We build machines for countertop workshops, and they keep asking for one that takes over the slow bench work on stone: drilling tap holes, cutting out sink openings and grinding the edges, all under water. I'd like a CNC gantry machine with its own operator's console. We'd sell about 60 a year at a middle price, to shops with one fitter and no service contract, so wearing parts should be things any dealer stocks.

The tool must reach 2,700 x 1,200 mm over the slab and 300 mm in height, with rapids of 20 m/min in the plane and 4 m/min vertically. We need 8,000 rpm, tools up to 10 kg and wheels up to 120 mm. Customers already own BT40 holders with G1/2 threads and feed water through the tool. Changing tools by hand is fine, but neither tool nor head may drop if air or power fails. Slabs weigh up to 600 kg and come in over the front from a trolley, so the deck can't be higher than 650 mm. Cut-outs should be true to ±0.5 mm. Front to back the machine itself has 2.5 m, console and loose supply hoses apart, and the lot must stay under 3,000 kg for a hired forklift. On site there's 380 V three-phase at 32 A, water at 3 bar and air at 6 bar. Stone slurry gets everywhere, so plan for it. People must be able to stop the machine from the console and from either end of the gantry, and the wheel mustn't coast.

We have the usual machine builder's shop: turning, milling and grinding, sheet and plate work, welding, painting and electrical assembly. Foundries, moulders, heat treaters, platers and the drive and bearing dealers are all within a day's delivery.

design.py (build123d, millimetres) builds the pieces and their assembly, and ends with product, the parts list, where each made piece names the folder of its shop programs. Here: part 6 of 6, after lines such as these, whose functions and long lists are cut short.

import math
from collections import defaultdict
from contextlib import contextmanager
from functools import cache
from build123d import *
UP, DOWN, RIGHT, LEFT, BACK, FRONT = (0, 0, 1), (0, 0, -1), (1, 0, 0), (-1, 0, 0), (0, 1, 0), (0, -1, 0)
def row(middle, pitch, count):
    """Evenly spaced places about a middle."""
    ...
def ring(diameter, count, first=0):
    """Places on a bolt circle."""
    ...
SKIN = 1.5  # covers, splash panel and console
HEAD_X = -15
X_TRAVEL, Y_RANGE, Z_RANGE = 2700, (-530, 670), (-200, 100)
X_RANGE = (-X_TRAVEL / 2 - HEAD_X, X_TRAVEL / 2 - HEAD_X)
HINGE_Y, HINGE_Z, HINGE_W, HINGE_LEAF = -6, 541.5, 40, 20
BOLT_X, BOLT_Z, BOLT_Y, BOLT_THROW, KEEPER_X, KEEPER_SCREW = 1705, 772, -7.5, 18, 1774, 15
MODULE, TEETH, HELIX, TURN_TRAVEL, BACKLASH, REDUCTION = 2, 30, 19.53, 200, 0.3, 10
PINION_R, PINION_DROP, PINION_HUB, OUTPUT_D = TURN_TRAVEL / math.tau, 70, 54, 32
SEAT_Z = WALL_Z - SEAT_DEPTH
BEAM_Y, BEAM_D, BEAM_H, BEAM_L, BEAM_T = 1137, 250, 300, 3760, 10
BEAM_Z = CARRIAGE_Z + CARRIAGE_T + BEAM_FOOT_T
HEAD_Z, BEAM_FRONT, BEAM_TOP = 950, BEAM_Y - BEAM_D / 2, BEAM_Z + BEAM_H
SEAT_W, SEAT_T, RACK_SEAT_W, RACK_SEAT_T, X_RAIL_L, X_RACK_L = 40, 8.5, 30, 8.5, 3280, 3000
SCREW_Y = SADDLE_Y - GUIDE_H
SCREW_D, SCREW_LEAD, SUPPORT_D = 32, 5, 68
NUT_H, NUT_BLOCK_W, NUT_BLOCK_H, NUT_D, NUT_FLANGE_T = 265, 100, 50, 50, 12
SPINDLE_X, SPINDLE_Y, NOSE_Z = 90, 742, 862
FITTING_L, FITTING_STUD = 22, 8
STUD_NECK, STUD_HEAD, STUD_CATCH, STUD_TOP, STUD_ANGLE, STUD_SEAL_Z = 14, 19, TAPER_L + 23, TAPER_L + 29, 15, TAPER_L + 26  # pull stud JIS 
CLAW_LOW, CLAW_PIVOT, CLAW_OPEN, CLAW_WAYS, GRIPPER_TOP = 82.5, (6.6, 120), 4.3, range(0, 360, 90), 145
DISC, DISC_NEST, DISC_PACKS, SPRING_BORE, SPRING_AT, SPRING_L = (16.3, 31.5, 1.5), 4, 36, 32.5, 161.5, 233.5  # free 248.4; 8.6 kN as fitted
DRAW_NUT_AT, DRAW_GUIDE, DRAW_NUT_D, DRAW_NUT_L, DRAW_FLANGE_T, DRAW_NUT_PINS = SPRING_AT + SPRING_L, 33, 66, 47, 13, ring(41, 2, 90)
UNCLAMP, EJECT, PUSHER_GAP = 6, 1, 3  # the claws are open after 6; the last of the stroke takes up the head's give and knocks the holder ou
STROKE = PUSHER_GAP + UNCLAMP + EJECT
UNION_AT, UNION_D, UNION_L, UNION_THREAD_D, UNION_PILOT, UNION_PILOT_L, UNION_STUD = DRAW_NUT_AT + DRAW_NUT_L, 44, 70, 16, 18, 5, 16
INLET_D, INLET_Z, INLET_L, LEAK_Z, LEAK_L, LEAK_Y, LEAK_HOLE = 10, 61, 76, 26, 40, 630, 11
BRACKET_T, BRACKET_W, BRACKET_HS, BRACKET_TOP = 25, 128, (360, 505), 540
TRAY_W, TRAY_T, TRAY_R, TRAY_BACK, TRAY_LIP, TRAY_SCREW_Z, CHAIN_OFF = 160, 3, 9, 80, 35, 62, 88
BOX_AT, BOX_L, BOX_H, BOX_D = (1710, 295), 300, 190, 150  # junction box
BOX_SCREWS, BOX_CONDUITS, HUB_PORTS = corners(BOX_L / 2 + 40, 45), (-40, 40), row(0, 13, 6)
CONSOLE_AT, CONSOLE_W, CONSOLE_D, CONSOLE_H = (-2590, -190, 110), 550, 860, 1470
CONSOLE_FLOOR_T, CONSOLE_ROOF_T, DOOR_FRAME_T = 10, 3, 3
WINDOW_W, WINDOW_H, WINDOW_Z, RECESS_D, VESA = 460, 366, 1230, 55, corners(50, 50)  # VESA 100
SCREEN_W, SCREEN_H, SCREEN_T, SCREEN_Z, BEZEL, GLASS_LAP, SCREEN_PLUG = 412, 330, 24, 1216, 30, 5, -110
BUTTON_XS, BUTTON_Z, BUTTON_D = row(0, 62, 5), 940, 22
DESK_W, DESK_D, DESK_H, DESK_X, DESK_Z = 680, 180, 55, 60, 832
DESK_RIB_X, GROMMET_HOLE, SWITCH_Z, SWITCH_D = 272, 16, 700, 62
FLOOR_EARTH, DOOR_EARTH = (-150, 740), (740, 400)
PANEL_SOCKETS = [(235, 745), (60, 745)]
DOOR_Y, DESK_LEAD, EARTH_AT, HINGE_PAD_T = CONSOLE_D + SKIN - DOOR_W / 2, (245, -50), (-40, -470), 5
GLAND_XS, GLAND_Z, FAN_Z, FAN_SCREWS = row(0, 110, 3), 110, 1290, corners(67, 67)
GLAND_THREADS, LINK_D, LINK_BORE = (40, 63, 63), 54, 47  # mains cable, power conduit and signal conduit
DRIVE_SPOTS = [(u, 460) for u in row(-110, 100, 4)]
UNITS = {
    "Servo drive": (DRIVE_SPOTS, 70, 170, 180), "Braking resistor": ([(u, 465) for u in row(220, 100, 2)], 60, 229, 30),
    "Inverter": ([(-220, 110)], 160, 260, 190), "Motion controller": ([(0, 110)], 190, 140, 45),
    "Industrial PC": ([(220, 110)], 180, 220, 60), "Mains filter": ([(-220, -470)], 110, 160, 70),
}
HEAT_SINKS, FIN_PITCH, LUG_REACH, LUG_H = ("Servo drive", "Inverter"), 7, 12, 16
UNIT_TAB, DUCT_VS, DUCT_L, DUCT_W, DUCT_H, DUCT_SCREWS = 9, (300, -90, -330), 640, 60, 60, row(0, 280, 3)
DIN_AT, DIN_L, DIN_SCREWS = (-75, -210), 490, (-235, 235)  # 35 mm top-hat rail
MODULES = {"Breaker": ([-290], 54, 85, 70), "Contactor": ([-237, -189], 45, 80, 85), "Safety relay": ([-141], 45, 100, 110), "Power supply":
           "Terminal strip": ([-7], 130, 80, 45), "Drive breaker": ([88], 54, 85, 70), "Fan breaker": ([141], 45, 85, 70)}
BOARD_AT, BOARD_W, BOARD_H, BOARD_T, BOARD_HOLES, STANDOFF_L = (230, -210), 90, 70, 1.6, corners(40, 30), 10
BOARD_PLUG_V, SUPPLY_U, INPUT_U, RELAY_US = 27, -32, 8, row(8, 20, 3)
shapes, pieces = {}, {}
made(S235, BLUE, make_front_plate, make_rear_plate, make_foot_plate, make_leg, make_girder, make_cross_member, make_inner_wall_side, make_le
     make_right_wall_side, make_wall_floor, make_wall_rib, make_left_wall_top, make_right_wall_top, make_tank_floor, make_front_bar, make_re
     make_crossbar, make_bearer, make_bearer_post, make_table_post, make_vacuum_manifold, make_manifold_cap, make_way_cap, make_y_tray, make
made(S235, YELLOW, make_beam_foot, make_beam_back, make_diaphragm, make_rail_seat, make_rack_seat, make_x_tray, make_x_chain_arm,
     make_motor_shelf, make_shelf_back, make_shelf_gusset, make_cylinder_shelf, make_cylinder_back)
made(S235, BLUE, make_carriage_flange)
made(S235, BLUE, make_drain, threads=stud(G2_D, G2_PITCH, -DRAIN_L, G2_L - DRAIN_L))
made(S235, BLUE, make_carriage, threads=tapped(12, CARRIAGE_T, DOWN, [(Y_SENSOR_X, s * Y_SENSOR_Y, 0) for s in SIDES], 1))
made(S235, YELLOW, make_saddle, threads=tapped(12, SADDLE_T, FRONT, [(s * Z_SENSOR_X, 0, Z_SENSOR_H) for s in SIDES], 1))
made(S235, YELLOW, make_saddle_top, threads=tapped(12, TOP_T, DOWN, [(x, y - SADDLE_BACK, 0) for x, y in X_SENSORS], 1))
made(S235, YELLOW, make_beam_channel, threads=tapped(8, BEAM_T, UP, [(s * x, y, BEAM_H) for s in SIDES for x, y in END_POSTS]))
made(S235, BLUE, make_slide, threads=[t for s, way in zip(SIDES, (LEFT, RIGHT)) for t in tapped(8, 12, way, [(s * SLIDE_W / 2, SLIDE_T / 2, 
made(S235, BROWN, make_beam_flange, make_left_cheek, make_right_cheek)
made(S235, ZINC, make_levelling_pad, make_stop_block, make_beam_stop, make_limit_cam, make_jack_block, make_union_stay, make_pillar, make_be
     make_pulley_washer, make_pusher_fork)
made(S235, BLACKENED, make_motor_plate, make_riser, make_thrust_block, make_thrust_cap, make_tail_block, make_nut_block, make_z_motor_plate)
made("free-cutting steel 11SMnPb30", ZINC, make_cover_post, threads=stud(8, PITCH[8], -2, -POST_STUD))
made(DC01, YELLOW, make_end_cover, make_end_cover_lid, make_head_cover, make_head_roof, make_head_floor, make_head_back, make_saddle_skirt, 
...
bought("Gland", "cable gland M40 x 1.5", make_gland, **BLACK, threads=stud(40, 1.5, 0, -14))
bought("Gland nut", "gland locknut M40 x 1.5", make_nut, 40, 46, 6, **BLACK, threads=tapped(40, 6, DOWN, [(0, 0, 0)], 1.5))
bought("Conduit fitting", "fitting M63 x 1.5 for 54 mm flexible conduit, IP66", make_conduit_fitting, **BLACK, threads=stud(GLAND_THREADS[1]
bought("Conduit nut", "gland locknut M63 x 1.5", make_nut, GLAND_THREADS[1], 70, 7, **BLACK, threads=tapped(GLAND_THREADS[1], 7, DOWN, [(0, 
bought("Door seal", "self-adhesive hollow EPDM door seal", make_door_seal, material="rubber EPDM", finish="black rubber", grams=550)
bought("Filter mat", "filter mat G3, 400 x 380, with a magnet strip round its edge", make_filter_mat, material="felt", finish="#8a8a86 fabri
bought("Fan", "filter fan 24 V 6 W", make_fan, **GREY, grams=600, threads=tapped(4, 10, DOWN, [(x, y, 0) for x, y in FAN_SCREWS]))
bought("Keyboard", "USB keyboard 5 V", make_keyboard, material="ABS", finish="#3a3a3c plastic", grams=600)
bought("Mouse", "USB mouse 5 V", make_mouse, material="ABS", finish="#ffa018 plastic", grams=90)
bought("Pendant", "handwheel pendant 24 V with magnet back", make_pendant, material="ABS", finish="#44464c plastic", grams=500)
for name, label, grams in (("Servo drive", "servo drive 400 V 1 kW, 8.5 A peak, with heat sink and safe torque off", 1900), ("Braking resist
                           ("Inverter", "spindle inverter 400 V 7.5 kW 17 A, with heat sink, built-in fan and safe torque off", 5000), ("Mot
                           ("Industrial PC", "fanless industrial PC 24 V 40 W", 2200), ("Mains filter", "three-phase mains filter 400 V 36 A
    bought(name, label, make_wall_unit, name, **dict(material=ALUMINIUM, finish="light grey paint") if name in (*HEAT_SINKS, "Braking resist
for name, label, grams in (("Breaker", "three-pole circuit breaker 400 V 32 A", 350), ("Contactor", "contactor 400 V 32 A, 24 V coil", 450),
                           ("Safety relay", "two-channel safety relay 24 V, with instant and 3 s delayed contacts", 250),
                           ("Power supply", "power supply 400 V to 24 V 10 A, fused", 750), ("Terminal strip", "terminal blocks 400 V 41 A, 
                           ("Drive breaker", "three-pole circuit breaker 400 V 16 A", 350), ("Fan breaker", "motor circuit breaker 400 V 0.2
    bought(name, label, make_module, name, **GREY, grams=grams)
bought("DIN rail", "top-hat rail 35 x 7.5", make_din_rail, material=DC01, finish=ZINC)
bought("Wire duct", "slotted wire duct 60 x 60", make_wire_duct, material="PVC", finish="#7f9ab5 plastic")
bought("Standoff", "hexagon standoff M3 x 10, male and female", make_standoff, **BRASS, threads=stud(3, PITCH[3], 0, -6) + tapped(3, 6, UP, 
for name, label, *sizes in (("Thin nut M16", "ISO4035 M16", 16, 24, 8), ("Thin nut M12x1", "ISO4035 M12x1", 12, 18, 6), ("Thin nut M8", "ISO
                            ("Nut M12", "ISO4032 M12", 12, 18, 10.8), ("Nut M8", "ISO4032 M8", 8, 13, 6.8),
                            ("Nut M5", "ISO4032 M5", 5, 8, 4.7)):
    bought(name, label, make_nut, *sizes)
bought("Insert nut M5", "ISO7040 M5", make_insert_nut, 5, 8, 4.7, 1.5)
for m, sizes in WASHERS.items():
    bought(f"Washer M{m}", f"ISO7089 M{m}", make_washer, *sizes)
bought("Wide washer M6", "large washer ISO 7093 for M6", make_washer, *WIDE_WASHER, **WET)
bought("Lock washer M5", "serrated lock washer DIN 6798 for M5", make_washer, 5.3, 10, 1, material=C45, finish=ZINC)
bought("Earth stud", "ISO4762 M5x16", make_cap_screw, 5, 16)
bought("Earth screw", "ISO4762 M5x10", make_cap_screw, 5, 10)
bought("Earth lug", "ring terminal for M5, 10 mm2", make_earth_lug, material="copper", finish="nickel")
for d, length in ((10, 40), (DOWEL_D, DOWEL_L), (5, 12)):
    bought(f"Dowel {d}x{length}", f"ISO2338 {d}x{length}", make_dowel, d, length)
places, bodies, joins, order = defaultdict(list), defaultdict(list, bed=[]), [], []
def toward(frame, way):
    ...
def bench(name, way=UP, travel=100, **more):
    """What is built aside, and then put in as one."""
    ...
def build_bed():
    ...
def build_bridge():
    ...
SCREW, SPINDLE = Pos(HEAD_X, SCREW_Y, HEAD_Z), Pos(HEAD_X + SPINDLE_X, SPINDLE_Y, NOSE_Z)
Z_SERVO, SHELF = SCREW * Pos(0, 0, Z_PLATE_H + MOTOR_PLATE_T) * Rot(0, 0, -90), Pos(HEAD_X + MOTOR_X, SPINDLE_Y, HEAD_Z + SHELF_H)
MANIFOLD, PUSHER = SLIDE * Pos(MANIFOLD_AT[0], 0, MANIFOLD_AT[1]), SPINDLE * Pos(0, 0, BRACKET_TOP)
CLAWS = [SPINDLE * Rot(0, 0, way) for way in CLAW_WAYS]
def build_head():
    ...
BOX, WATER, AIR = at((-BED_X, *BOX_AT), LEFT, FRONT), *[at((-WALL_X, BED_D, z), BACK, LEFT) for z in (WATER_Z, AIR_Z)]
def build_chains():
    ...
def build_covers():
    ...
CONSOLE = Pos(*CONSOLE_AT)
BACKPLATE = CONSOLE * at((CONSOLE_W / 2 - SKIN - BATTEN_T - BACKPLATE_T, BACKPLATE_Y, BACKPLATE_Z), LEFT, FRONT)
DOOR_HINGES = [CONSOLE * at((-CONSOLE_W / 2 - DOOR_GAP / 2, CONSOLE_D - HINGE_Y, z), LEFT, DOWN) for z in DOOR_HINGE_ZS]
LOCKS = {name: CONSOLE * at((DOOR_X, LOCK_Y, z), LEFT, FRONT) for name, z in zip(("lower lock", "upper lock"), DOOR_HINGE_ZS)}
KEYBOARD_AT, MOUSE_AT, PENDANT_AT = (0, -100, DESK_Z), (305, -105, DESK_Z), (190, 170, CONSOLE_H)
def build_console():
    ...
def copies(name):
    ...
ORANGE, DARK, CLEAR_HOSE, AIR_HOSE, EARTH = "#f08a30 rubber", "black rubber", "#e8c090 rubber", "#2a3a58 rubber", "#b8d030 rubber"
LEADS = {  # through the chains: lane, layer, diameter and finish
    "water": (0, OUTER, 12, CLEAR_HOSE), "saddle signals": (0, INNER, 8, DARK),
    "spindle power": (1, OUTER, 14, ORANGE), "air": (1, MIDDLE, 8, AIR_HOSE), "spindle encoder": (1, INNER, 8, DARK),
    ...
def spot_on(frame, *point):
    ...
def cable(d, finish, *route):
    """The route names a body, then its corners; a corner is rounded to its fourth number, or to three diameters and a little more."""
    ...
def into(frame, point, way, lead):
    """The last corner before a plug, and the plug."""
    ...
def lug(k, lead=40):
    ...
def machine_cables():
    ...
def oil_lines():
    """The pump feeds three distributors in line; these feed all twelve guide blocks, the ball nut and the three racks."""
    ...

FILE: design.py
def terminal(name, k=0, port=0):
    """A wire's way from a plug or terminal to its duct, in the backplate's coordinates. A module's ports count from 1 above, and from -1 below."""
    if name in UNITS:
        spots, w, h, depth = UNITS[name]
        u, v, out = spots[k][0] + w / 4, spots[k][1] + (port - 2) * h / 5, depth + 10
        duct = max([d for d in DUCT_VS if d < v], default=DUCT_VS[-1])
    else:
        spots, w, h, depth = MODULES[name]
        u, side = spots[k] + row(0, 13, int(w // 14))[abs(port) - 1], math.copysign(1, port)
        v, out, duct = DIN_AT[1] + side * (h / 4 + 11.25), 0.7 * depth - 4, DUCT_VS[1 + (port < 0)]
    return [(u, v, out), (u, v, max(out + 45, 110))], duct


def from_wall(point, way, duct):
    """The same from a part in the console's walls, by the nearer edge of the backplate."""
    start, bend = [spot_on(BACKPLATE.inverse() * CONSOLE, Vector(point) + Vector(way) * lead) for lead in (0, 45)]
    return [start, bend, (math.copysign(DUCT_L / 2 + 25, start[0]), (bend[1] + duct) / 2, max(bend[2] / 2, 95))], duct


def console_cables():
    drives, rails = range(len(DRIVE_SPOTS)), "Terminal strip"
    button = lambda k: from_wall((BUTTON_XS[k], 45, BUTTON_Z), BACK, DUCT_VS[1])
    mains = from_wall((GLAND_XS[0], CONSOLE_D - 14, GLAND_Z), FRONT, DUCT_VS[2])
    power, signals = [iter([from_wall((x + u, CONSOLE_D - 14, GLAND_Z + v), FRONT, DUCT_VS[2]) for u, v in [(0, 0), *ring(32, count)]]) for x, count in zip(GLAND_XS[1:], (7, 10))]
    pendant, usb = [from_wall((x, 24, z), BACK, DUCT_VS[2]) for x, z in PANEL_SOCKETS]
    board = lambda u, s: ([(BOARD_AT[0] + u, BOARD_AT[1] + s * BOARD_PLUG_V, w) for w in (STANDOFF_L + BOARD_T, 95)], DUCT_VS[1 + (s < 0)])
    earth = [(EARTH_AT[0] + LUG_REACH, EARTH_AT[1], w) for w in (1 + LUG_H, 95)], DUCT_VS[2]
    switch = from_wall((GLAND_XS[0], CONSOLE_D - SKIN - SWITCH_D, SWITCH_Z), FRONT, DUCT_VS[1])
    base = from_wall((FLOOR_EARTH[0] + LUG_REACH, FLOOR_EARTH[1], CONSOLE_FLOOR_T + 1 + LUG_H), UP, DUCT_VS[2])
    safety, controller, axes = "Safety relay", "Motion controller", ("left y", "right y", "x", "z")
    wires = defaultdict(list, {
        (8, DARK): [(switch, terminal("Breaker", 0, 1)), (terminal("Breaker", 0, -1), terminal("Mains filter", 0, 3)), (terminal("Mains filter", 0, 2), terminal("Contactor", 1, -3)),
                    (terminal("Contactor", 1, 3), terminal("Contactor", 0, 1)), (terminal("Contactor", 0, -1), terminal(rails, 0, -1)), (terminal(rails, 0, 1), terminal("Inverter", 0, 3)),
                    (terminal(rails, 0, 2), terminal("Drive breaker", 0, 1)), *[(terminal("Drive breaker", 0, -2), terminal("Servo drive", k, 3)) for k in drives],
                    (terminal(rails, 0, 3), terminal("Fan breaker", 0, 1)), (terminal("Mains filter", 0, 1), terminal("Power supply", 0, -1))],
        (8, ORANGE): [(terminal("Inverter", 0, 2), terminal("Braking resistor", k)) for k in range(2)],
        (5, "#3050c0 rubber"): [(terminal("Power supply", 0, 1), terminal(rails, 0, 6)), (terminal(rails, 0, -6), terminal(safety, 0, -1)),
                                (terminal(rails, 0, 9), terminal(controller, 0, 3)), (terminal(rails, 0, 8), terminal("Industrial PC", 0, 3)),
                                (terminal(rails, 0, 7), from_wall((0, CONSOLE_D - 40, FAN_Z - 61), DOWN, DUCT_VS[0])), (button(0), terminal(rails, 0, 7)),
                                *[(button(k), terminal(controller, 0, 2)) for k in (3, 4)], (terminal("Fan breaker", 0, 3), terminal(controller, 0, 2)), (terminal(controller, 0, 2), board(INPUT_U, 1))],
        (5, "#d8c020 rubber"): [*[(start, terminal(safety, 0, 1)) for start in (button(1), button(2), pendant)],
                                (terminal(safety, 0, 2), terminal(controller, 0, 2)), (terminal(safety, 0, 2), terminal("Inverter", 0, 1)),  # at once
                                *[(terminal(safety, 0, 3), terminal("Servo drive", k, 4)) for k in drives], (terminal(safety, 0, 3), terminal("Inverter", 0, 4)),  # delayed
                                *[(terminal(safety, 0, -2), terminal("Contactor", k, -2)) for k in range(2)], (terminal(safety, 0, -3), board(SUPPLY_U, -1))],
        (5, DARK): [*[(terminal(controller, 0, 1), terminal("Servo drive", k, 2)) for k in drives], (terminal(controller, 0, 1), terminal("Inverter", 0, 1)),
                    (terminal(controller, 0, 1), terminal("Industrial PC", 0, 2)), (pendant, terminal(controller, 0, 0)), (usb, terminal("Industrial PC", 0, 0)),
                    (terminal("Industrial PC", 0, 1), from_wall((0, RECESS_D + 14, SCREEN_Z + SCREEN_PLUG), BACK, DUCT_VS[1]))],
        (6, EARTH): [(mains, terminal(rails, 0, -7)), (terminal(rails, 0, -8), earth), (terminal(rails, 0, -8), base)],
    })
    outgoing = {"spindle power": terminal("Inverter"), "spindle fan": terminal("Fan breaker", 0, -1), "spindle encoder": terminal("Inverter", 0, 1), "stop buttons": terminal(safety, 0, 1),
                **{f"{axis} {lead}": terminal("Servo drive", k, port) for k, axis in enumerate(axes) for port, lead in enumerate(("power", "encoder"))},
                **{f"{link} signals": terminal(controller) for link in ("bridge", "saddle", "head")}}
    for name, start in outgoing.items():
        wires[LEADS[name][2:]].append((start, next(power if LEADS[name][3] == ORANGE else signals)))
    wires[5, DARK] += [(board(u - 6, -1), next(conduit)) for u, conduit in zip(RELAY_US, (power, signals, signals))]
    wires[6, EARTH].append((terminal(rails, 0, -9), next(power)))
    cables = []
    for (d, finish), pairs in wires.items():
        for (first, duct), (last, other) in pairs:
            dv, w = 9 * (len(cables) % 5 - 2), 14 + 8 * (len(cables) // 5 % 4)
            drop = lambda way, v: [(way[-1][0], v + dv, way[-1][2])] * (len(way) == 2) + [(way[-1][0], v + dv, w)]
            edge = math.copysign(DUCT_L / 2 + 25, first[-1][0] + last[-1][0])
            riser = [(edge, v + dv, w) for v, way in ((duct, first), (other, last)) if duct != other and way[-1][0] != edge]
            route = [*first, *drop(first, duct), *riser, *drop(last, other)[::-1], *last[::-1]]
            if duct == other and abs(first[-1][0] - last[-1][0]) < 6.2 * d:  # too near for two bends in the duct
                route = [*first, *last[::-1]]
            cables.append(cable(d, finish, "bed", *[spot_on(BACKPLATE, p) for p in route]))

    on = lambda *points: ["bed", *[(*spot_on(CONSOLE, p[:3]), *p[3:]) for p in points]]
    x, y = GLAND_XS[0], CONSOLE_D - 45
    cables.append(cable(8, DARK, *on((x, CONSOLE_D - 14, GLAND_Z), (x, y, GLAND_Z), (x, y, SWITCH_Z - 32))))
    (high, *low), (inside, door) = lug(1, 110), lug(3, 70)
    cables.append(cable(6, EARTH, "bed", *low, high, (inside[0], inside[1] - 170, high[2] + 60), (inside[0], inside[1] - 170, inside[2] - 60), inside, "door", door))
    for x, v, d, lead in zip(GLAND_XS, (None, *BOX_CONDUITS), (28, LINK_D, LINK_D), (0, 380, 280)):
        floor, end = d / 2 - CONSOLE_AT[2], into(BOX, (-BOX_L / 2 - 26, v, CHAIN_OFF), LEFT, lead) if lead else []
        far = end[0][1] - CONSOLE_AT[1] if lead else CONSOLE_D + 1500
        cables.append(cable(d, DARK, *on((x, CONSOLE_D + (0 if lead else -14), GLAND_Z), (x, CONSOLE_D + 140, GLAND_Z), (x, CONSOLE_D + 400, floor), (x, far, floor)), *end))
    (px, pz), (ux, uz), (lx, ly), roof = *PANEL_SOCKETS, DESK_LEAD, CONSOLE_H + 18
    cables.append(cable(10, DARK, *on((PENDANT_AT[0] + 38, 210, roof), (300, 210, roof, 50), (300, 200, 1300, 200), (335, 70, 865, 70), (450, 20, 835, 50), (440, -60, 745, 50), (px, -80, pz), (px, -22, pz))))
    cables.append(cable(3, DARK, *on((215, ly, DESK_Z + 10), (lx - 3, ly, DESK_Z + 10), (lx - 3, ly, uz), (ux, ly, uz), (ux, -22, uz))))
    cables.append(cable(3, "grey rubber", *on((MOUSE_AT[0], -52, DESK_Z + 12), (MOUSE_AT[0], -30, DESK_Z + 12), (lx + 3, ly, DESK_Z + 20), (lx + 3, ly, 700, 200), (215, -30, 240, 40), (110, -30, 240, 40),
                                              (ux, -40, 600, 200), (ux, -40, uz), (ux, -22, uz))))
    return cables


if __name__ == "__main__":
    build_bed()
    build_bridge()
    build_head()
    build_chains()
    build_covers()
    with bench("console"):
        build_console()
    assembly = Compound(children=[
        *copies("Front plate"),  # Front plate
        *copies("Rear plate"),  # Rear plate
        *copies("Foot plate"),  # Foot plate
        *copies("Leg"),  # Leg
        *copies("Girder"),  # Girder
        *copies("Cross member"),  # Cross member
        *copies("Inner wall side"),  # Inner wall side
        *copies("Left wall side"),  # Left wall side
        *copies("Right wall side"),  # Right wall side
        *copies("Wall floor"),  # Wall floor
        *copies("Wall rib"),  # Wall rib
        *copies("Left wall top"),  # Left wall top
        *copies("Right wall top"),  # Right wall top
        *copies("Tank floor"),  # Tank floor
        *copies("Front bar"),  # Front bar
        *copies("Rear bar"),  # Rear bar
        *copies("Crossbar"),  # Crossbar
        *copies("Bearer"),  # Bearer
        *copies("Bearer post"),  # Bearer post
        *copies("Table post"),  # Table post
        *copies("Vacuum manifold"),  # Vacuum manifold
        *copies("Manifold cap"),  # Manifold cap
        *copies("Way cap"),  # Way cap
        *copies("Y tray"),  # Y tray
        *copies("Y chain arm"),  # Y chain arm
        *copies("Saddle mast"),  # Saddle mast
        *copies("Head mast"),  # Head mast
        *copies("Beam foot"),  # Beam foot
        *copies("Beam back"),  # Beam back
        *copies("Diaphragm"),  # Diaphragm
        *copies("Rail seat"),  # Rail seat
        *copies("Rack seat"),  # Rack seat
        *copies("X tray"),  # X tray
        *copies("X chain arm"),  # X chain arm
        *copies("Motor shelf"),  # Motor shelf
        *copies("Shelf back"),  # Shelf back
        *copies("Shelf gusset"),  # Shelf gusset
        *copies("Cylinder shelf"),  # Cylinder shelf
        *copies("Cylinder back"),  # Cylinder back
        *copies("Carriage flange"),  # Carriage flange
        *copies("Drain"),  # Drain
        *copies("Carriage"),  # Carriage
        *copies("Saddle"),  # Saddle
        *copies("Saddle top"),  # Saddle top
        *copies("Beam channel"),  # Beam channel
        *copies("Slide"),  # Slide
        *copies("Beam flange"),  # Beam flange
        *copies("Left cheek"),  # Left cheek
        *copies("Right cheek"),  # Right cheek
        *copies("Levelling pad"),  # Levelling pad
        *copies("Stop block"),  # Stop block
        *copies("Beam stop"),  # Beam stop
        *copies("Limit cam"),  # Limit cam
        *copies("Jack block"),  # Jack block
        *copies("Union stay"),  # Union stay
        *copies("Pillar"),  # Pillar
        *copies("Bellows clamp"),  # Bellows clamp
        *copies("Pinion washer"),  # Pinion washer
        *copies("Pulley washer"),  # Pulley washer
        *copies("Pusher fork"),  # Pusher fork
        *copies("Motor plate"),  # Motor plate
        *copies("Riser"),  # Riser
        *copies("Thrust block"),  # Thrust block
        *copies("Thrust cap"),  # Thrust cap
        *copies("Tail block"),  # Tail block
        *copies("Nut block"),  # Nut block
        *copies("Z motor plate"),  # Z motor plate
        *copies("Cover post"),  # Cover post
        *copies("End cover"),  # End cover
        *copies("End cover lid"),  # End cover lid
        *copies("Head cover"),  # Head cover
        *copies("Head roof"),  # Head roof
        *copies("Head floor"),  # Head floor
        *copies("Head back"),  # Head back
        *copies("Saddle skirt"),  # Saddle skirt
        *copies("Way apron"),  # Way apron
        *copies("Pinion guard"),  # Pinion guard
        *copies("Belt guard"),  # Belt guard
        *copies("Belt guard floor"),  # Belt guard floor
        *copies("Belt lid"),  # Belt lid
        *copies("Console shell"),  # Console shell
        *copies("Console roof"),  # Console roof
        *copies("Door frame"),  # Door frame
        *copies("Console door"),  # Console door
        *copies("Screen recess"),  # Screen recess
        *copies("Desk"),  # Desk
        *copies("Desk rib"),  # Desk rib
        *copies("Console floor"),  # Console floor
        *copies("Batten"),  # Batten
        *copies("Hinge pad"),  # Hinge pad
        *copies("Castor arm"),  # Castor arm
        *copies("Backplate"),  # Backplate
        *copies("Head tray"),  # Head tray
        *copies("Liner"),  # Liner
        *copies("Splash panel"),  # Splash panel
        *copies("Rear panel"),  # Rear panel
        *copies("Panel rail"),  # Panel rail
        *copies("Drip lip"),  # Drip lip
        *copies("Draw tube"),  # Draw tube
        *copies("Draw nut"),  # Draw nut
        *copies("Spindle shaft"),  # Spindle shaft
        *copies("Spindle housing"),  # Spindle housing
        *copies("Top cap"),  # Top cap
        *copies("Bearing sleeve"),  # Bearing sleeve
        *copies("Spindle pulley"),  # Spindle pulley
        *copies("Motor pulley"),  # Motor pulley
        *copies("Nose cap"),  # Nose cap
        *copies("Slinger"),  # Slinger
        *copies("Clamp base"),  # Clamp base
        *copies("Clamp cap"),  # Clamp cap
        *copies("Water manifold"),  # Water manifold
        *copies("Table strip"),  # Table strip
        *copies("Ring buffer"),  # Ring buffer
        *copies("Slab stop"),  # Slab stop
        *copies("Stop pin"),  # Stop pin
        *copies("Relay board"),  # Relay board
        *copies("Y rail"),  # Y rail
        *copies("X rail"),  # X rail
        *copies("Z rail"),  # Z rail
        *copies("Guide block"),  # Guide block
        *copies("Y rack"),  # Y rack
        *copies("X rack"),  # X rack
        *copies("Pinion"),  # Pinion
        *copies("Key"),  # Key
        *copies("Reducer case"),  # Reducer case
        *copies("Reducer output"),  # Reducer output
        *copies("Reducer input"),  # Reducer input
        *copies("Servo case"),  # Servo case
        *copies("Servo rotor"),  # Servo rotor
        *copies("Brake servo case"),  # Brake servo case
        *copies("Brake servo rotor"),  # Brake servo rotor
        *copies("Spindle motor case"),  # Spindle motor case
        *copies("Spindle motor rotor"),  # Spindle motor rotor
        *copies("Belt"),  # Belt
        *copies("Ball screw"),  # Ball screw
        *copies("Ball nut"),  # Ball nut
        *copies("Coupling"),  # Coupling
        *copies("Thrust bearing inner ring"),  # Thrust bearing inner ring
        *copies("Thrust bearing outer ring"),  # Thrust bearing outer ring
        *copies("Tail bearing inner ring"),  # Tail bearing inner ring
        *copies("Tail bearing outer ring"),  # Tail bearing outer ring
        *copies("Nose bearing inner ring"),  # Nose bearing inner ring
        *copies("Nose bearing outer ring"),  # Nose bearing outer ring
        *copies("Top bearing inner ring"),  # Top bearing inner ring
        *copies("Top bearing outer ring"),  # Top bearing outer ring
        *copies("Screw locknut"),  # Screw locknut
        *copies("Spindle locknut"),  # Spindle locknut
        *copies("Tool holder"),  # Tool holder
        *copies("Pull stud"),  # Pull stud
        *copies("Stud seal"),  # Stud seal
        *copies("Gripper body"),  # Gripper body
        *copies("Gripper claw"),  # Gripper claw
        *copies("Disc springs"),  # Disc springs
        *copies("Cylinder case"),  # Cylinder case
        *copies("Cylinder piston"),  # Cylinder piston
        *copies("Diamond wheel"),  # Diamond wheel
        *copies("Union rotor"),  # Union rotor
        *copies("Union body"),  # Union body
        *copies("Hose valve"),  # Hose valve
        *copies("Left hose"),  # Left hose
        *copies("Middle hose"),  # Middle hose
        *copies("Front hose"),  # Front hose
        *copies("Right hose"),  # Right hose
        *copies("Orange nozzle"),  # Orange nozzle
        *copies("Red nozzle"),  # Red nozzle
        *copies("Nipple"),  # Nipple
        *copies("Tube fitting"),  # Tube fitting
        *copies("Valve fitting"),  # Valve fitting
        *copies("Strainer"),  # Strainer
        *copies("Drain elbow"),  # Drain elbow
        *copies("Grommet"),  # Grommet
        *copies("Tube grommet"),  # Tube grommet
        *copies("Beam conduit"),  # Beam conduit
        *copies("Conduit collar"),  # Conduit collar
        *copies("Buffer"),  # Buffer
        *copies("Limit switch"),  # Limit switch
        *copies("Sensor hub"),  # Sensor hub
        *copies("Oil pump"),  # Oil pump
        *copies("Saddle distributor"),  # Saddle distributor
        *copies("Carriage distributor"),  # Carriage distributor
        *copies("Air regulator"),  # Air regulator
        *copies("Junction box"),  # Junction box
        *copies("Water valve"),  # Water valve
        *copies("Front y bellows"),  # Front y bellows
        *copies("Rear y bellows"),  # Rear y bellows
        *copies("Left x bellows"),  # Left x bellows
        *copies("Right x bellows"),  # Right x bellows
        *copies("Z bellows"),  # Z bellows
        *copies("Y chain"),  # Y chain
        *copies("X chain"),  # X chain
        *copies("Z chain"),  # Z chain
        *copies("Hinge leaf"),  # Hinge leaf
        *copies("Hinge flap"),  # Hinge flap
        *copies("Torque hinge leaf"),  # Torque hinge leaf
        *copies("Torque hinge flap"),  # Torque hinge flap
        *copies("Bolt case"),  # Bolt case
        *copies("Barrel bolt"),  # Barrel bolt
        *copies("Keeper"),  # Keeper
        *copies("Castor"),  # Castor
        *copies("Eye bolt"),  # Eye bolt
        *copies("Screen"),  # Screen
        *copies("Screen glass"),  # Screen glass
        *copies("Screen gasket"),  # Screen gasket
        *copies("Power lamp"),  # Power lamp
        *copies("Red button"),  # Red button
        *copies("Green button"),  # Green button
        *copies("Stop button"),  # Stop button
        *copies("Socket"),  # Socket
        *copies("Lock ring"),  # Lock ring
        *copies("Main switch knob"),  # Main switch knob
        *copies("Main switch block"),  # Main switch block
        *copies("Lock case"),  # Lock case
        *copies("Lock spindle"),  # Lock spindle
        *copies("Lock tongue"),  # Lock tongue
        *copies("Gland"),  # Gland
        *copies("Gland nut"),  # Gland nut
        *copies("Conduit fitting"),  # Conduit fitting
        *copies("Conduit nut"),  # Conduit nut
        *copies("Door seal"),  # Door seal
        *copies("Filter mat"),  # Filter mat
        *copies("Fan"),  # Fan
        *copies("Keyboard"),  # Keyboard
        *copies("Mouse"),  # Mouse
        *copies("Pendant"),  # Pendant
        *copies("Servo drive"),  # Servo drive
        *copies("Braking resistor"),  # Braking resistor
        *copies("Inverter"),  # Inverter
        *copies("Motion controller"),  # Motion controller
        *copies("Industrial PC"),  # Industrial PC
        *copies("Mains filter"),  # Mains filter
        *copies("Breaker"),  # Breaker
        *copies("Contactor"),  # Contactor
        *copies("Safety relay"),  # Safety relay
        *copies("Power supply"),  # Power supply
        *copies("Terminal strip"),  # Terminal strip
        *copies("Drive breaker"),  # Drive breaker
        *copies("Fan breaker"),  # Fan breaker
        *copies("DIN rail"),  # DIN rail
        *copies("Wire duct"),  # Wire duct
        *copies("Standoff"),  # Standoff
        *copies("Thin nut M16"),  # Thin nut M16
        *copies("Thin nut M12x1"),  # Thin nut M12x1
        *copies("Thin nut M8"),  # Thin nut M8
        *copies("Nut M12"),  # Nut M12
        *copies("Nut M8"),  # Nut M8
        *copies("Nut M5"),  # Nut M5
        *copies("Insert nut M5"),  # Insert nut M5
        *copies("Washer M6"),  # Washer M6
        *copies("Washer M8"),  # Washer M8
        *copies("Washer M10"),  # Washer M10
        *copies("Washer M16"),  # Washer M16
        *copies("Wide washer M6"),  # Wide washer M6
        *copies("Lock washer M5"),  # Lock washer M5
        *copies("Earth stud"),  # Earth stud
        *copies("Earth screw"),  # Earth screw
        *copies("Earth lug"),  # Earth lug
        *copies("Dowel 10x40"),  # Dowel 10x40
        *copies("Dowel 8x24"),  # Dowel 8x24
        *copies("Dowel 5x12"),  # Dowel 5x12
        *copies("Hex bolt M16x55"),  # Hex bolt M16x55
        *copies("Stainless screw M6x16"),  # Stainless screw M6x16
        *copies("Button screw M5x10"),  # Button screw M5x10
        *copies("Screw M6x25"),  # Screw M6x25
        *copies("Screw M8x40"),  # Screw M8x40
        *copies("Screw M5x25"),  # Screw M5x25
        *copies("Screw M8x25"),  # Screw M8x25
        *copies("Button screw M6x12"),  # Button screw M6x12
        *copies("Screw M16x50"),  # Screw M16x50
        *copies("Screw M6x20"),  # Screw M6x20
        *copies("Screw M8x30"),  # Screw M8x30
        *copies("Screw M10x25"),  # Screw M10x25
        *copies("Countersunk screw M8x20"),  # Countersunk screw M8x20
        *copies("Screw M5x16"),  # Screw M5x16
        *copies("Hex bolt M8x35"),  # Hex bolt M8x35
        *copies("Button screw M4x10"),  # Button screw M4x10
        *copies("Screw M8x35"),  # Screw M8x35
        *copies("Screw M8x130"),  # Screw M8x130
        *copies("Countersunk screw M6x16"),  # Countersunk screw M6x16
        *copies("Button screw M4x12"),  # Button screw M4x12
        *copies("Screw M6x16"),  # Screw M6x16
        *copies("Screw M10x110"),  # Screw M10x110
        *copies("Stainless screw M6x30"),  # Stainless screw M6x30
        *copies("Set screw M6x6"),  # Set screw M6x6
        *copies("Screw M10x90"),  # Screw M10x90
        *copies("Screw M10x30"),  # Screw M10x30
        *copies("Screw M12x30"),  # Screw M12x30
        *copies("Countersunk screw M12x30"),  # Countersunk screw M12x30
        *copies("Screw M6x40"),  # Screw M6x40
        *copies("Screw M8x20"),  # Screw M8x20
        *copies("Screw M10x40"),  # Screw M10x40
        *copies("Countersunk screw M8x30"),  # Countersunk screw M8x30
        *copies("Screw M5x12"),  # Screw M5x12
        *copies("Screw M6x12"),  # Screw M6x12
        *copies("Button screw M5x16"),  # Button screw M5x16
        *copies("Button screw M5x20"),  # Button screw M5x20
        *copies("Button screw M5x8"),  # Button screw M5x8
        *copies("Button screw M5x6"),  # Button screw M5x6
        *copies("Button screw M4x8"),  # Button screw M4x8
        *copies("Button screw M3x6"),  # Button screw M3x6
    ])

    def hinge(name, on, point, axis=UP, **more):
        return {"name": name, "type": "hinge", "on": on, "moves": name, "at": list(point), "axis": list(axis), **more}

    def slide(name, on, moves, point, axis, span, **more):
        return {"name": name, "type": "slide", "on": on, "moves": moves, "at": list(point), "axis": list(axis), "range": list(span), **more}

    # Each pinion drive: its name, link, axis, rack, the number of its copies, and which way it turns.
    PINIONS = [("left y", "bridge", "y", "Y rack-1", 1, -1), ("right y", "bridge", "y", "Y rack-2", 2, 1), ("x", "saddle", "x", "X rack-1", 3, -1)]
    SERVO_TORQUE, SERVO_PEAK, GEAR_SHARE, SCREW_SHARE = 5.4, 13.8, 0.9, 0.9
    rack_force = lambda torque: round(torque * REDUCTION * GEAR_SHARE / PINION_R * 1000, -1)
    screw_force = lambda torque: round(torque * SCREW_SHARE * math.tau / SCREW_LEAD * 1000, -2)
    product = {
        "name": "CNC stone drilling and grinding gantry machine",
        "yearly": 60,

        "pieces": pieces,
        "bodies": dict(bodies),
        "joins": joins,
        "joints": [
            slide("y", "bed", "bridge", (0, BEAM_Y, SEAT_Z), BACK, Y_RANGE),
            slide("x", "bridge", "saddle", (HEAD_X, BEAM_FRONT - SEAT_T, BEAM_Z + BEAM_H / 2), RIGHT, X_RANGE),
            slide("z", "saddle", "head", (HEAD_X, SCREW_Y, HEAD_Z + NUT_H), UP, Z_RANGE),
            # Seen from above the spindle turns clockwise: the cut tightens the wheel's right-hand thread, the seal's drag the union's left-hand one.
            hinge("spindle", "head", SPINDLE.position, DOWN),
            hinge("spindle rotor", "head", SHELF.position, DOWN),
            # With the spindle at rest the head's button lets the tool go: the piston presses the drawbar down, and the claws open. The operator takes the tool.
            slide("unclamp", "head", "piston", PUSHER.position, DOWN, (0, STROKE)),
            slide("drawbar", "spindle", "drawbar", spot_on(SPINDLE, 0, 0, DRAW_NUT_AT), DOWN, (0, UNCLAMP + EJECT)),
            hinge("union", "drawbar", spot_on(SPINDLE, 0, 0, UNION_AT + UNION_L / 2)),
            *[hinge(f"claw {k}", "drawbar", spot_on(claw, CLAW_PIVOT[0], 0, CLAW_PIVOT[1]), toward(claw, FRONT), range=[0, CLAW_OPEN]) for k, claw in enumerate(CLAWS, 1)],
            slide("tool", "spindle", "tool", SPINDLE.position, DOWN, (0, STUD_TOP + 20), comes_out=True, after={"unclamp": PUSHER_GAP + UNCLAMP}, holds_by="hand"),
            hinge("z screw", "head", SCREW.position),
            *[hinge(f"{name} {part}", link, places["Pinion"][k - 1].position) for name, link, _, _, k, _ in PINIONS for part in ("pinion", "rotor")],
            slide("left bolt", "panel", "left bolt", (-BOLT_X, BOLT_Y, BOLT_Z), RIGHT, (0, BOLT_THROW)),
            slide("right bolt", "panel", "right bolt", (BOLT_X, BOLT_Y, BOLT_Z), LEFT, (0, BOLT_THROW)),
            # Panel and door are swung by hand; shut, the barrel bolts and the cam locks hold them. The panel's hinges brake its fall, and lift freely.
            hinge("panel", "bed", (0, HINGE_Y, HINGE_Z), RIGHT, range=[0, 178], after={"left bolt": BOLT_THROW, "right bolt": BOLT_THROW},
                  holds_by=["Torque hinge leaf-1", "Torque hinge flap-1"]),
            *[hinge(name, "door", lock.position, RIGHT, range=[0, 90]) for name, lock in LOCKS.items()],
            hinge("door", "bed", DOOR_HINGES[0].position, DOWN, range=[0, 198], after=dict.fromkeys(LOCKS, 90), holds_by="hand"),
        ],
        "followers": [{"joint": "drawbar", "between": ["Draw nut-1", "Pusher fork-1"], "toward": -1},
                      *[{"joint": f"claw {k}", "between": [f"Gripper claw-{k}", "Spindle shaft-1"], "toward": 1} for k, _ in enumerate(CLAWS, 1)]],
        "loops": [{"between": ["head", "union"], "type": "slot", "at": list(spot_on(SPINDLE, 0, -BRACKET_W / 2, UNION_AT + INLET_Z)), "axis": list(BACK), "along": list(UP)}],
        "springs": [{"copy": "Disc springs-1", "from": ["spindle", list(spot_on(SPINDLE, 0, 0, SPRING_AT))], "to": ["drawbar", list(spot_on(SPINDLE, 0, 0, DRAW_NUT_AT))]}],
        "couples": [
            *[{"follows": f"{name} pinion", "drive": axis, "ratio": way * 360 / TURN_TRAVEL, "between": [f"Pinion-{k}", rack_name], "unit": True} for name, _, axis, rack_name, k, way in PINIONS],
            *[{"follows": f"{name} rotor", "drive": f"{name} pinion", "ratio": REDUCTION, "between": [f"Reducer input-{k}", f"Reducer output-{k}"], "unit": True} for name, _, _, _, k, _ in PINIONS],
            {"follows": "z screw", "drive": "z", "ratio": 360 / SCREW_LEAD, "between": ["Ball screw-1", "Ball nut-1"], "unit": True},
            {"follows": "spindle rotor", "drive": "spindle", "between": ["Motor pulley-1", "Spindle pulley-1"], "belt": "Belt-1"},
        ],
        "drives": [
            *[{"joint": axis, "by": [f"Servo case-{k}", f"Servo rotor-{k}"], "rated": rack_force(SERVO_TORQUE), "peak": rack_force(SERVO_PEAK), "speed": 333} for _, _, axis, _, k, _ in PINIONS],
            {"joint": "z", "by": ["Brake servo case-1", "Brake servo rotor-1"], "rated": screw_force(SERVO_TORQUE), "peak": screw_force(SERVO_PEAK), "speed": 67, "brake": True},
            {"joint": "spindle", "by": ["Spindle motor case-1", "Spindle motor rotor-1"], "rated": 16.6, "peak": 25, "speed": 48000},
            {"joint": "unclamp", "by": ["Cylinder case-1", "Cylinder piston-1"], "rated": 14000, "peak": 17000, "speed": 20},  # at 5 and 6 bar
        ],
        "tools": [{"on": "Diamond wheel-1", "at": [HEAD_X + SPINDLE_X, SPINDLE_Y, NOSE_Z - 97], "payload_kg": 10}],
        # Bellows and chains fold between two links like cloth; buffers, not they, end the travel
        "slings": [*[[f"{end} y bellows-{k}", "bed", "bridge"] for end in ("Front", "Rear") for k in (1, 2)], *[[f"{side} x bellows-1", "bridge", "saddle"] for side in ("Left", "Right")],
                   ["Z bellows-1", "saddle", "head"], ["Y chain-1", "bed", "bridge"], ["X chain-1", "bridge", "saddle"], ["Z chain-1", "saddle", "head"]],
        # 380 V, three-phase, 32 A: supply cable, main switch, breaker, mains filter, two contactors in series and the terminal strip feed the inverter (17 A), the fan breaker (0.25 A) and,
        #   through a 16 A breaker, four servo drives (2.8 A, 8.5 A peak each). The cores of one circuit are drawn as one lead
        # Earth: from the terminal strip to lugs on backplate, console, door and bed; bridge, saddle and head by the earth core of each motor's power lead.
        # 24 V, 10 A, from the power supply behind the filter: controller, PC, screen, fan, lamp, sensors and safety relay; through that, contactor coils and relay board.
        # Two conduits, for power and for signals, lead to the junction box; the leads fill a third of each.
        # Left Y, right Y, X and Z motors: servo drives 1 to 4, by "... power" (4 x 1.5 mm2); their encoders by "... encoder"; the Z brake from relay 1, by two cores of "z power".
        # Spindle motor: the inverter, by "spindle power" (4 x 4 mm2); encoder and thermistor by "spindle encoder"; its fan from the fan breaker, by "spindle fan" (4 x 0.75 mm2).
        # The two braking resistors hang on the inverter in parallel.
        # Four Y switches: bridge hub and "bridge signals"; two X and two Z switches and the oil level: saddle hub and "saddle signals"; all to the controller's inputs.
        # The head's button and the cylinder's valve and end switches: head hub and "head signals". The controller opens the valve only at standstill, and starts only a clamped spindle.
        # Water valve: relay 2, with the flow switch on the same lead; oil pump: relay 3, by "saddle signals". Air, 6 bar: from the regulator to the cylinder, by "air".
        # Stop buttons, on console, pendant and both ends of the bridge ("stop buttons"), break both channels of the safety relay. Its instant contacts make controller and inverter
        #   brake at full torque (axes 0.1 s, spindle 1.5 s); after 3 s its delayed contacts take safe torque off on all five drives, and drop contactors, Z brake and water.
        #   The red button left of the console's stop button resets.
        "cables": machine_cables() + oil_lines() + console_cables(),
        "order": order,
        # Before coating, the risers are screwed to the slide and set parallel within 0.02, and bearing blocks and clamp bases are lined up with them on mandrels.
        # Their dowel holes are then drilled and reamed through the slide; the pieces are marked, and stay a set.
        "tolerances": {"together": [["Slide", name] for name in ("Riser", "Thrust block", "Tail block", "Clamp base")]},
        "carries": [{"on": [f"Table strip-{k}" for k in range(2, 8)], "newtons": 6000}],
        "show": [
            {"move": {"z": 40, "x": -420, "y": -200, "spindle": 360}, "seconds": 1.2},
            {"move": {"z": -190, "spindle": 1080}, "seconds": 1},
            {"move": {"z": -40, "spindle": 1440}, "seconds": 0.5},
            {"move": {"x": -200, "spindle": 1620}, "seconds": 0.4},
            {"move": {"z": -170, "spindle": 1980}, "seconds": 0.6},
            {"move": {"x": 450, "spindle": 2700}, "seconds": 1.2, "steady": True},
            {"move": {"y": 250, "spindle": 3240}, "seconds": 0.9, "steady": True},
            {"move": {"z": 0, "x": 0, "y": 0, "spindle": 3600}, "seconds": 1.1},
        ],
        "spec": {"grams": 2580000, "volts": 380, "watts": 13000,
                 "flows": [{"of": "water", "bar": 3, "bore": 6, "in": list(spot_on(SPINDLE, FITTING_L - 2, -INLET_L, UNION_AT + INLET_Z)), "out": list(spot_on(SPINDLE, 0, 0, -95))}]},
    }
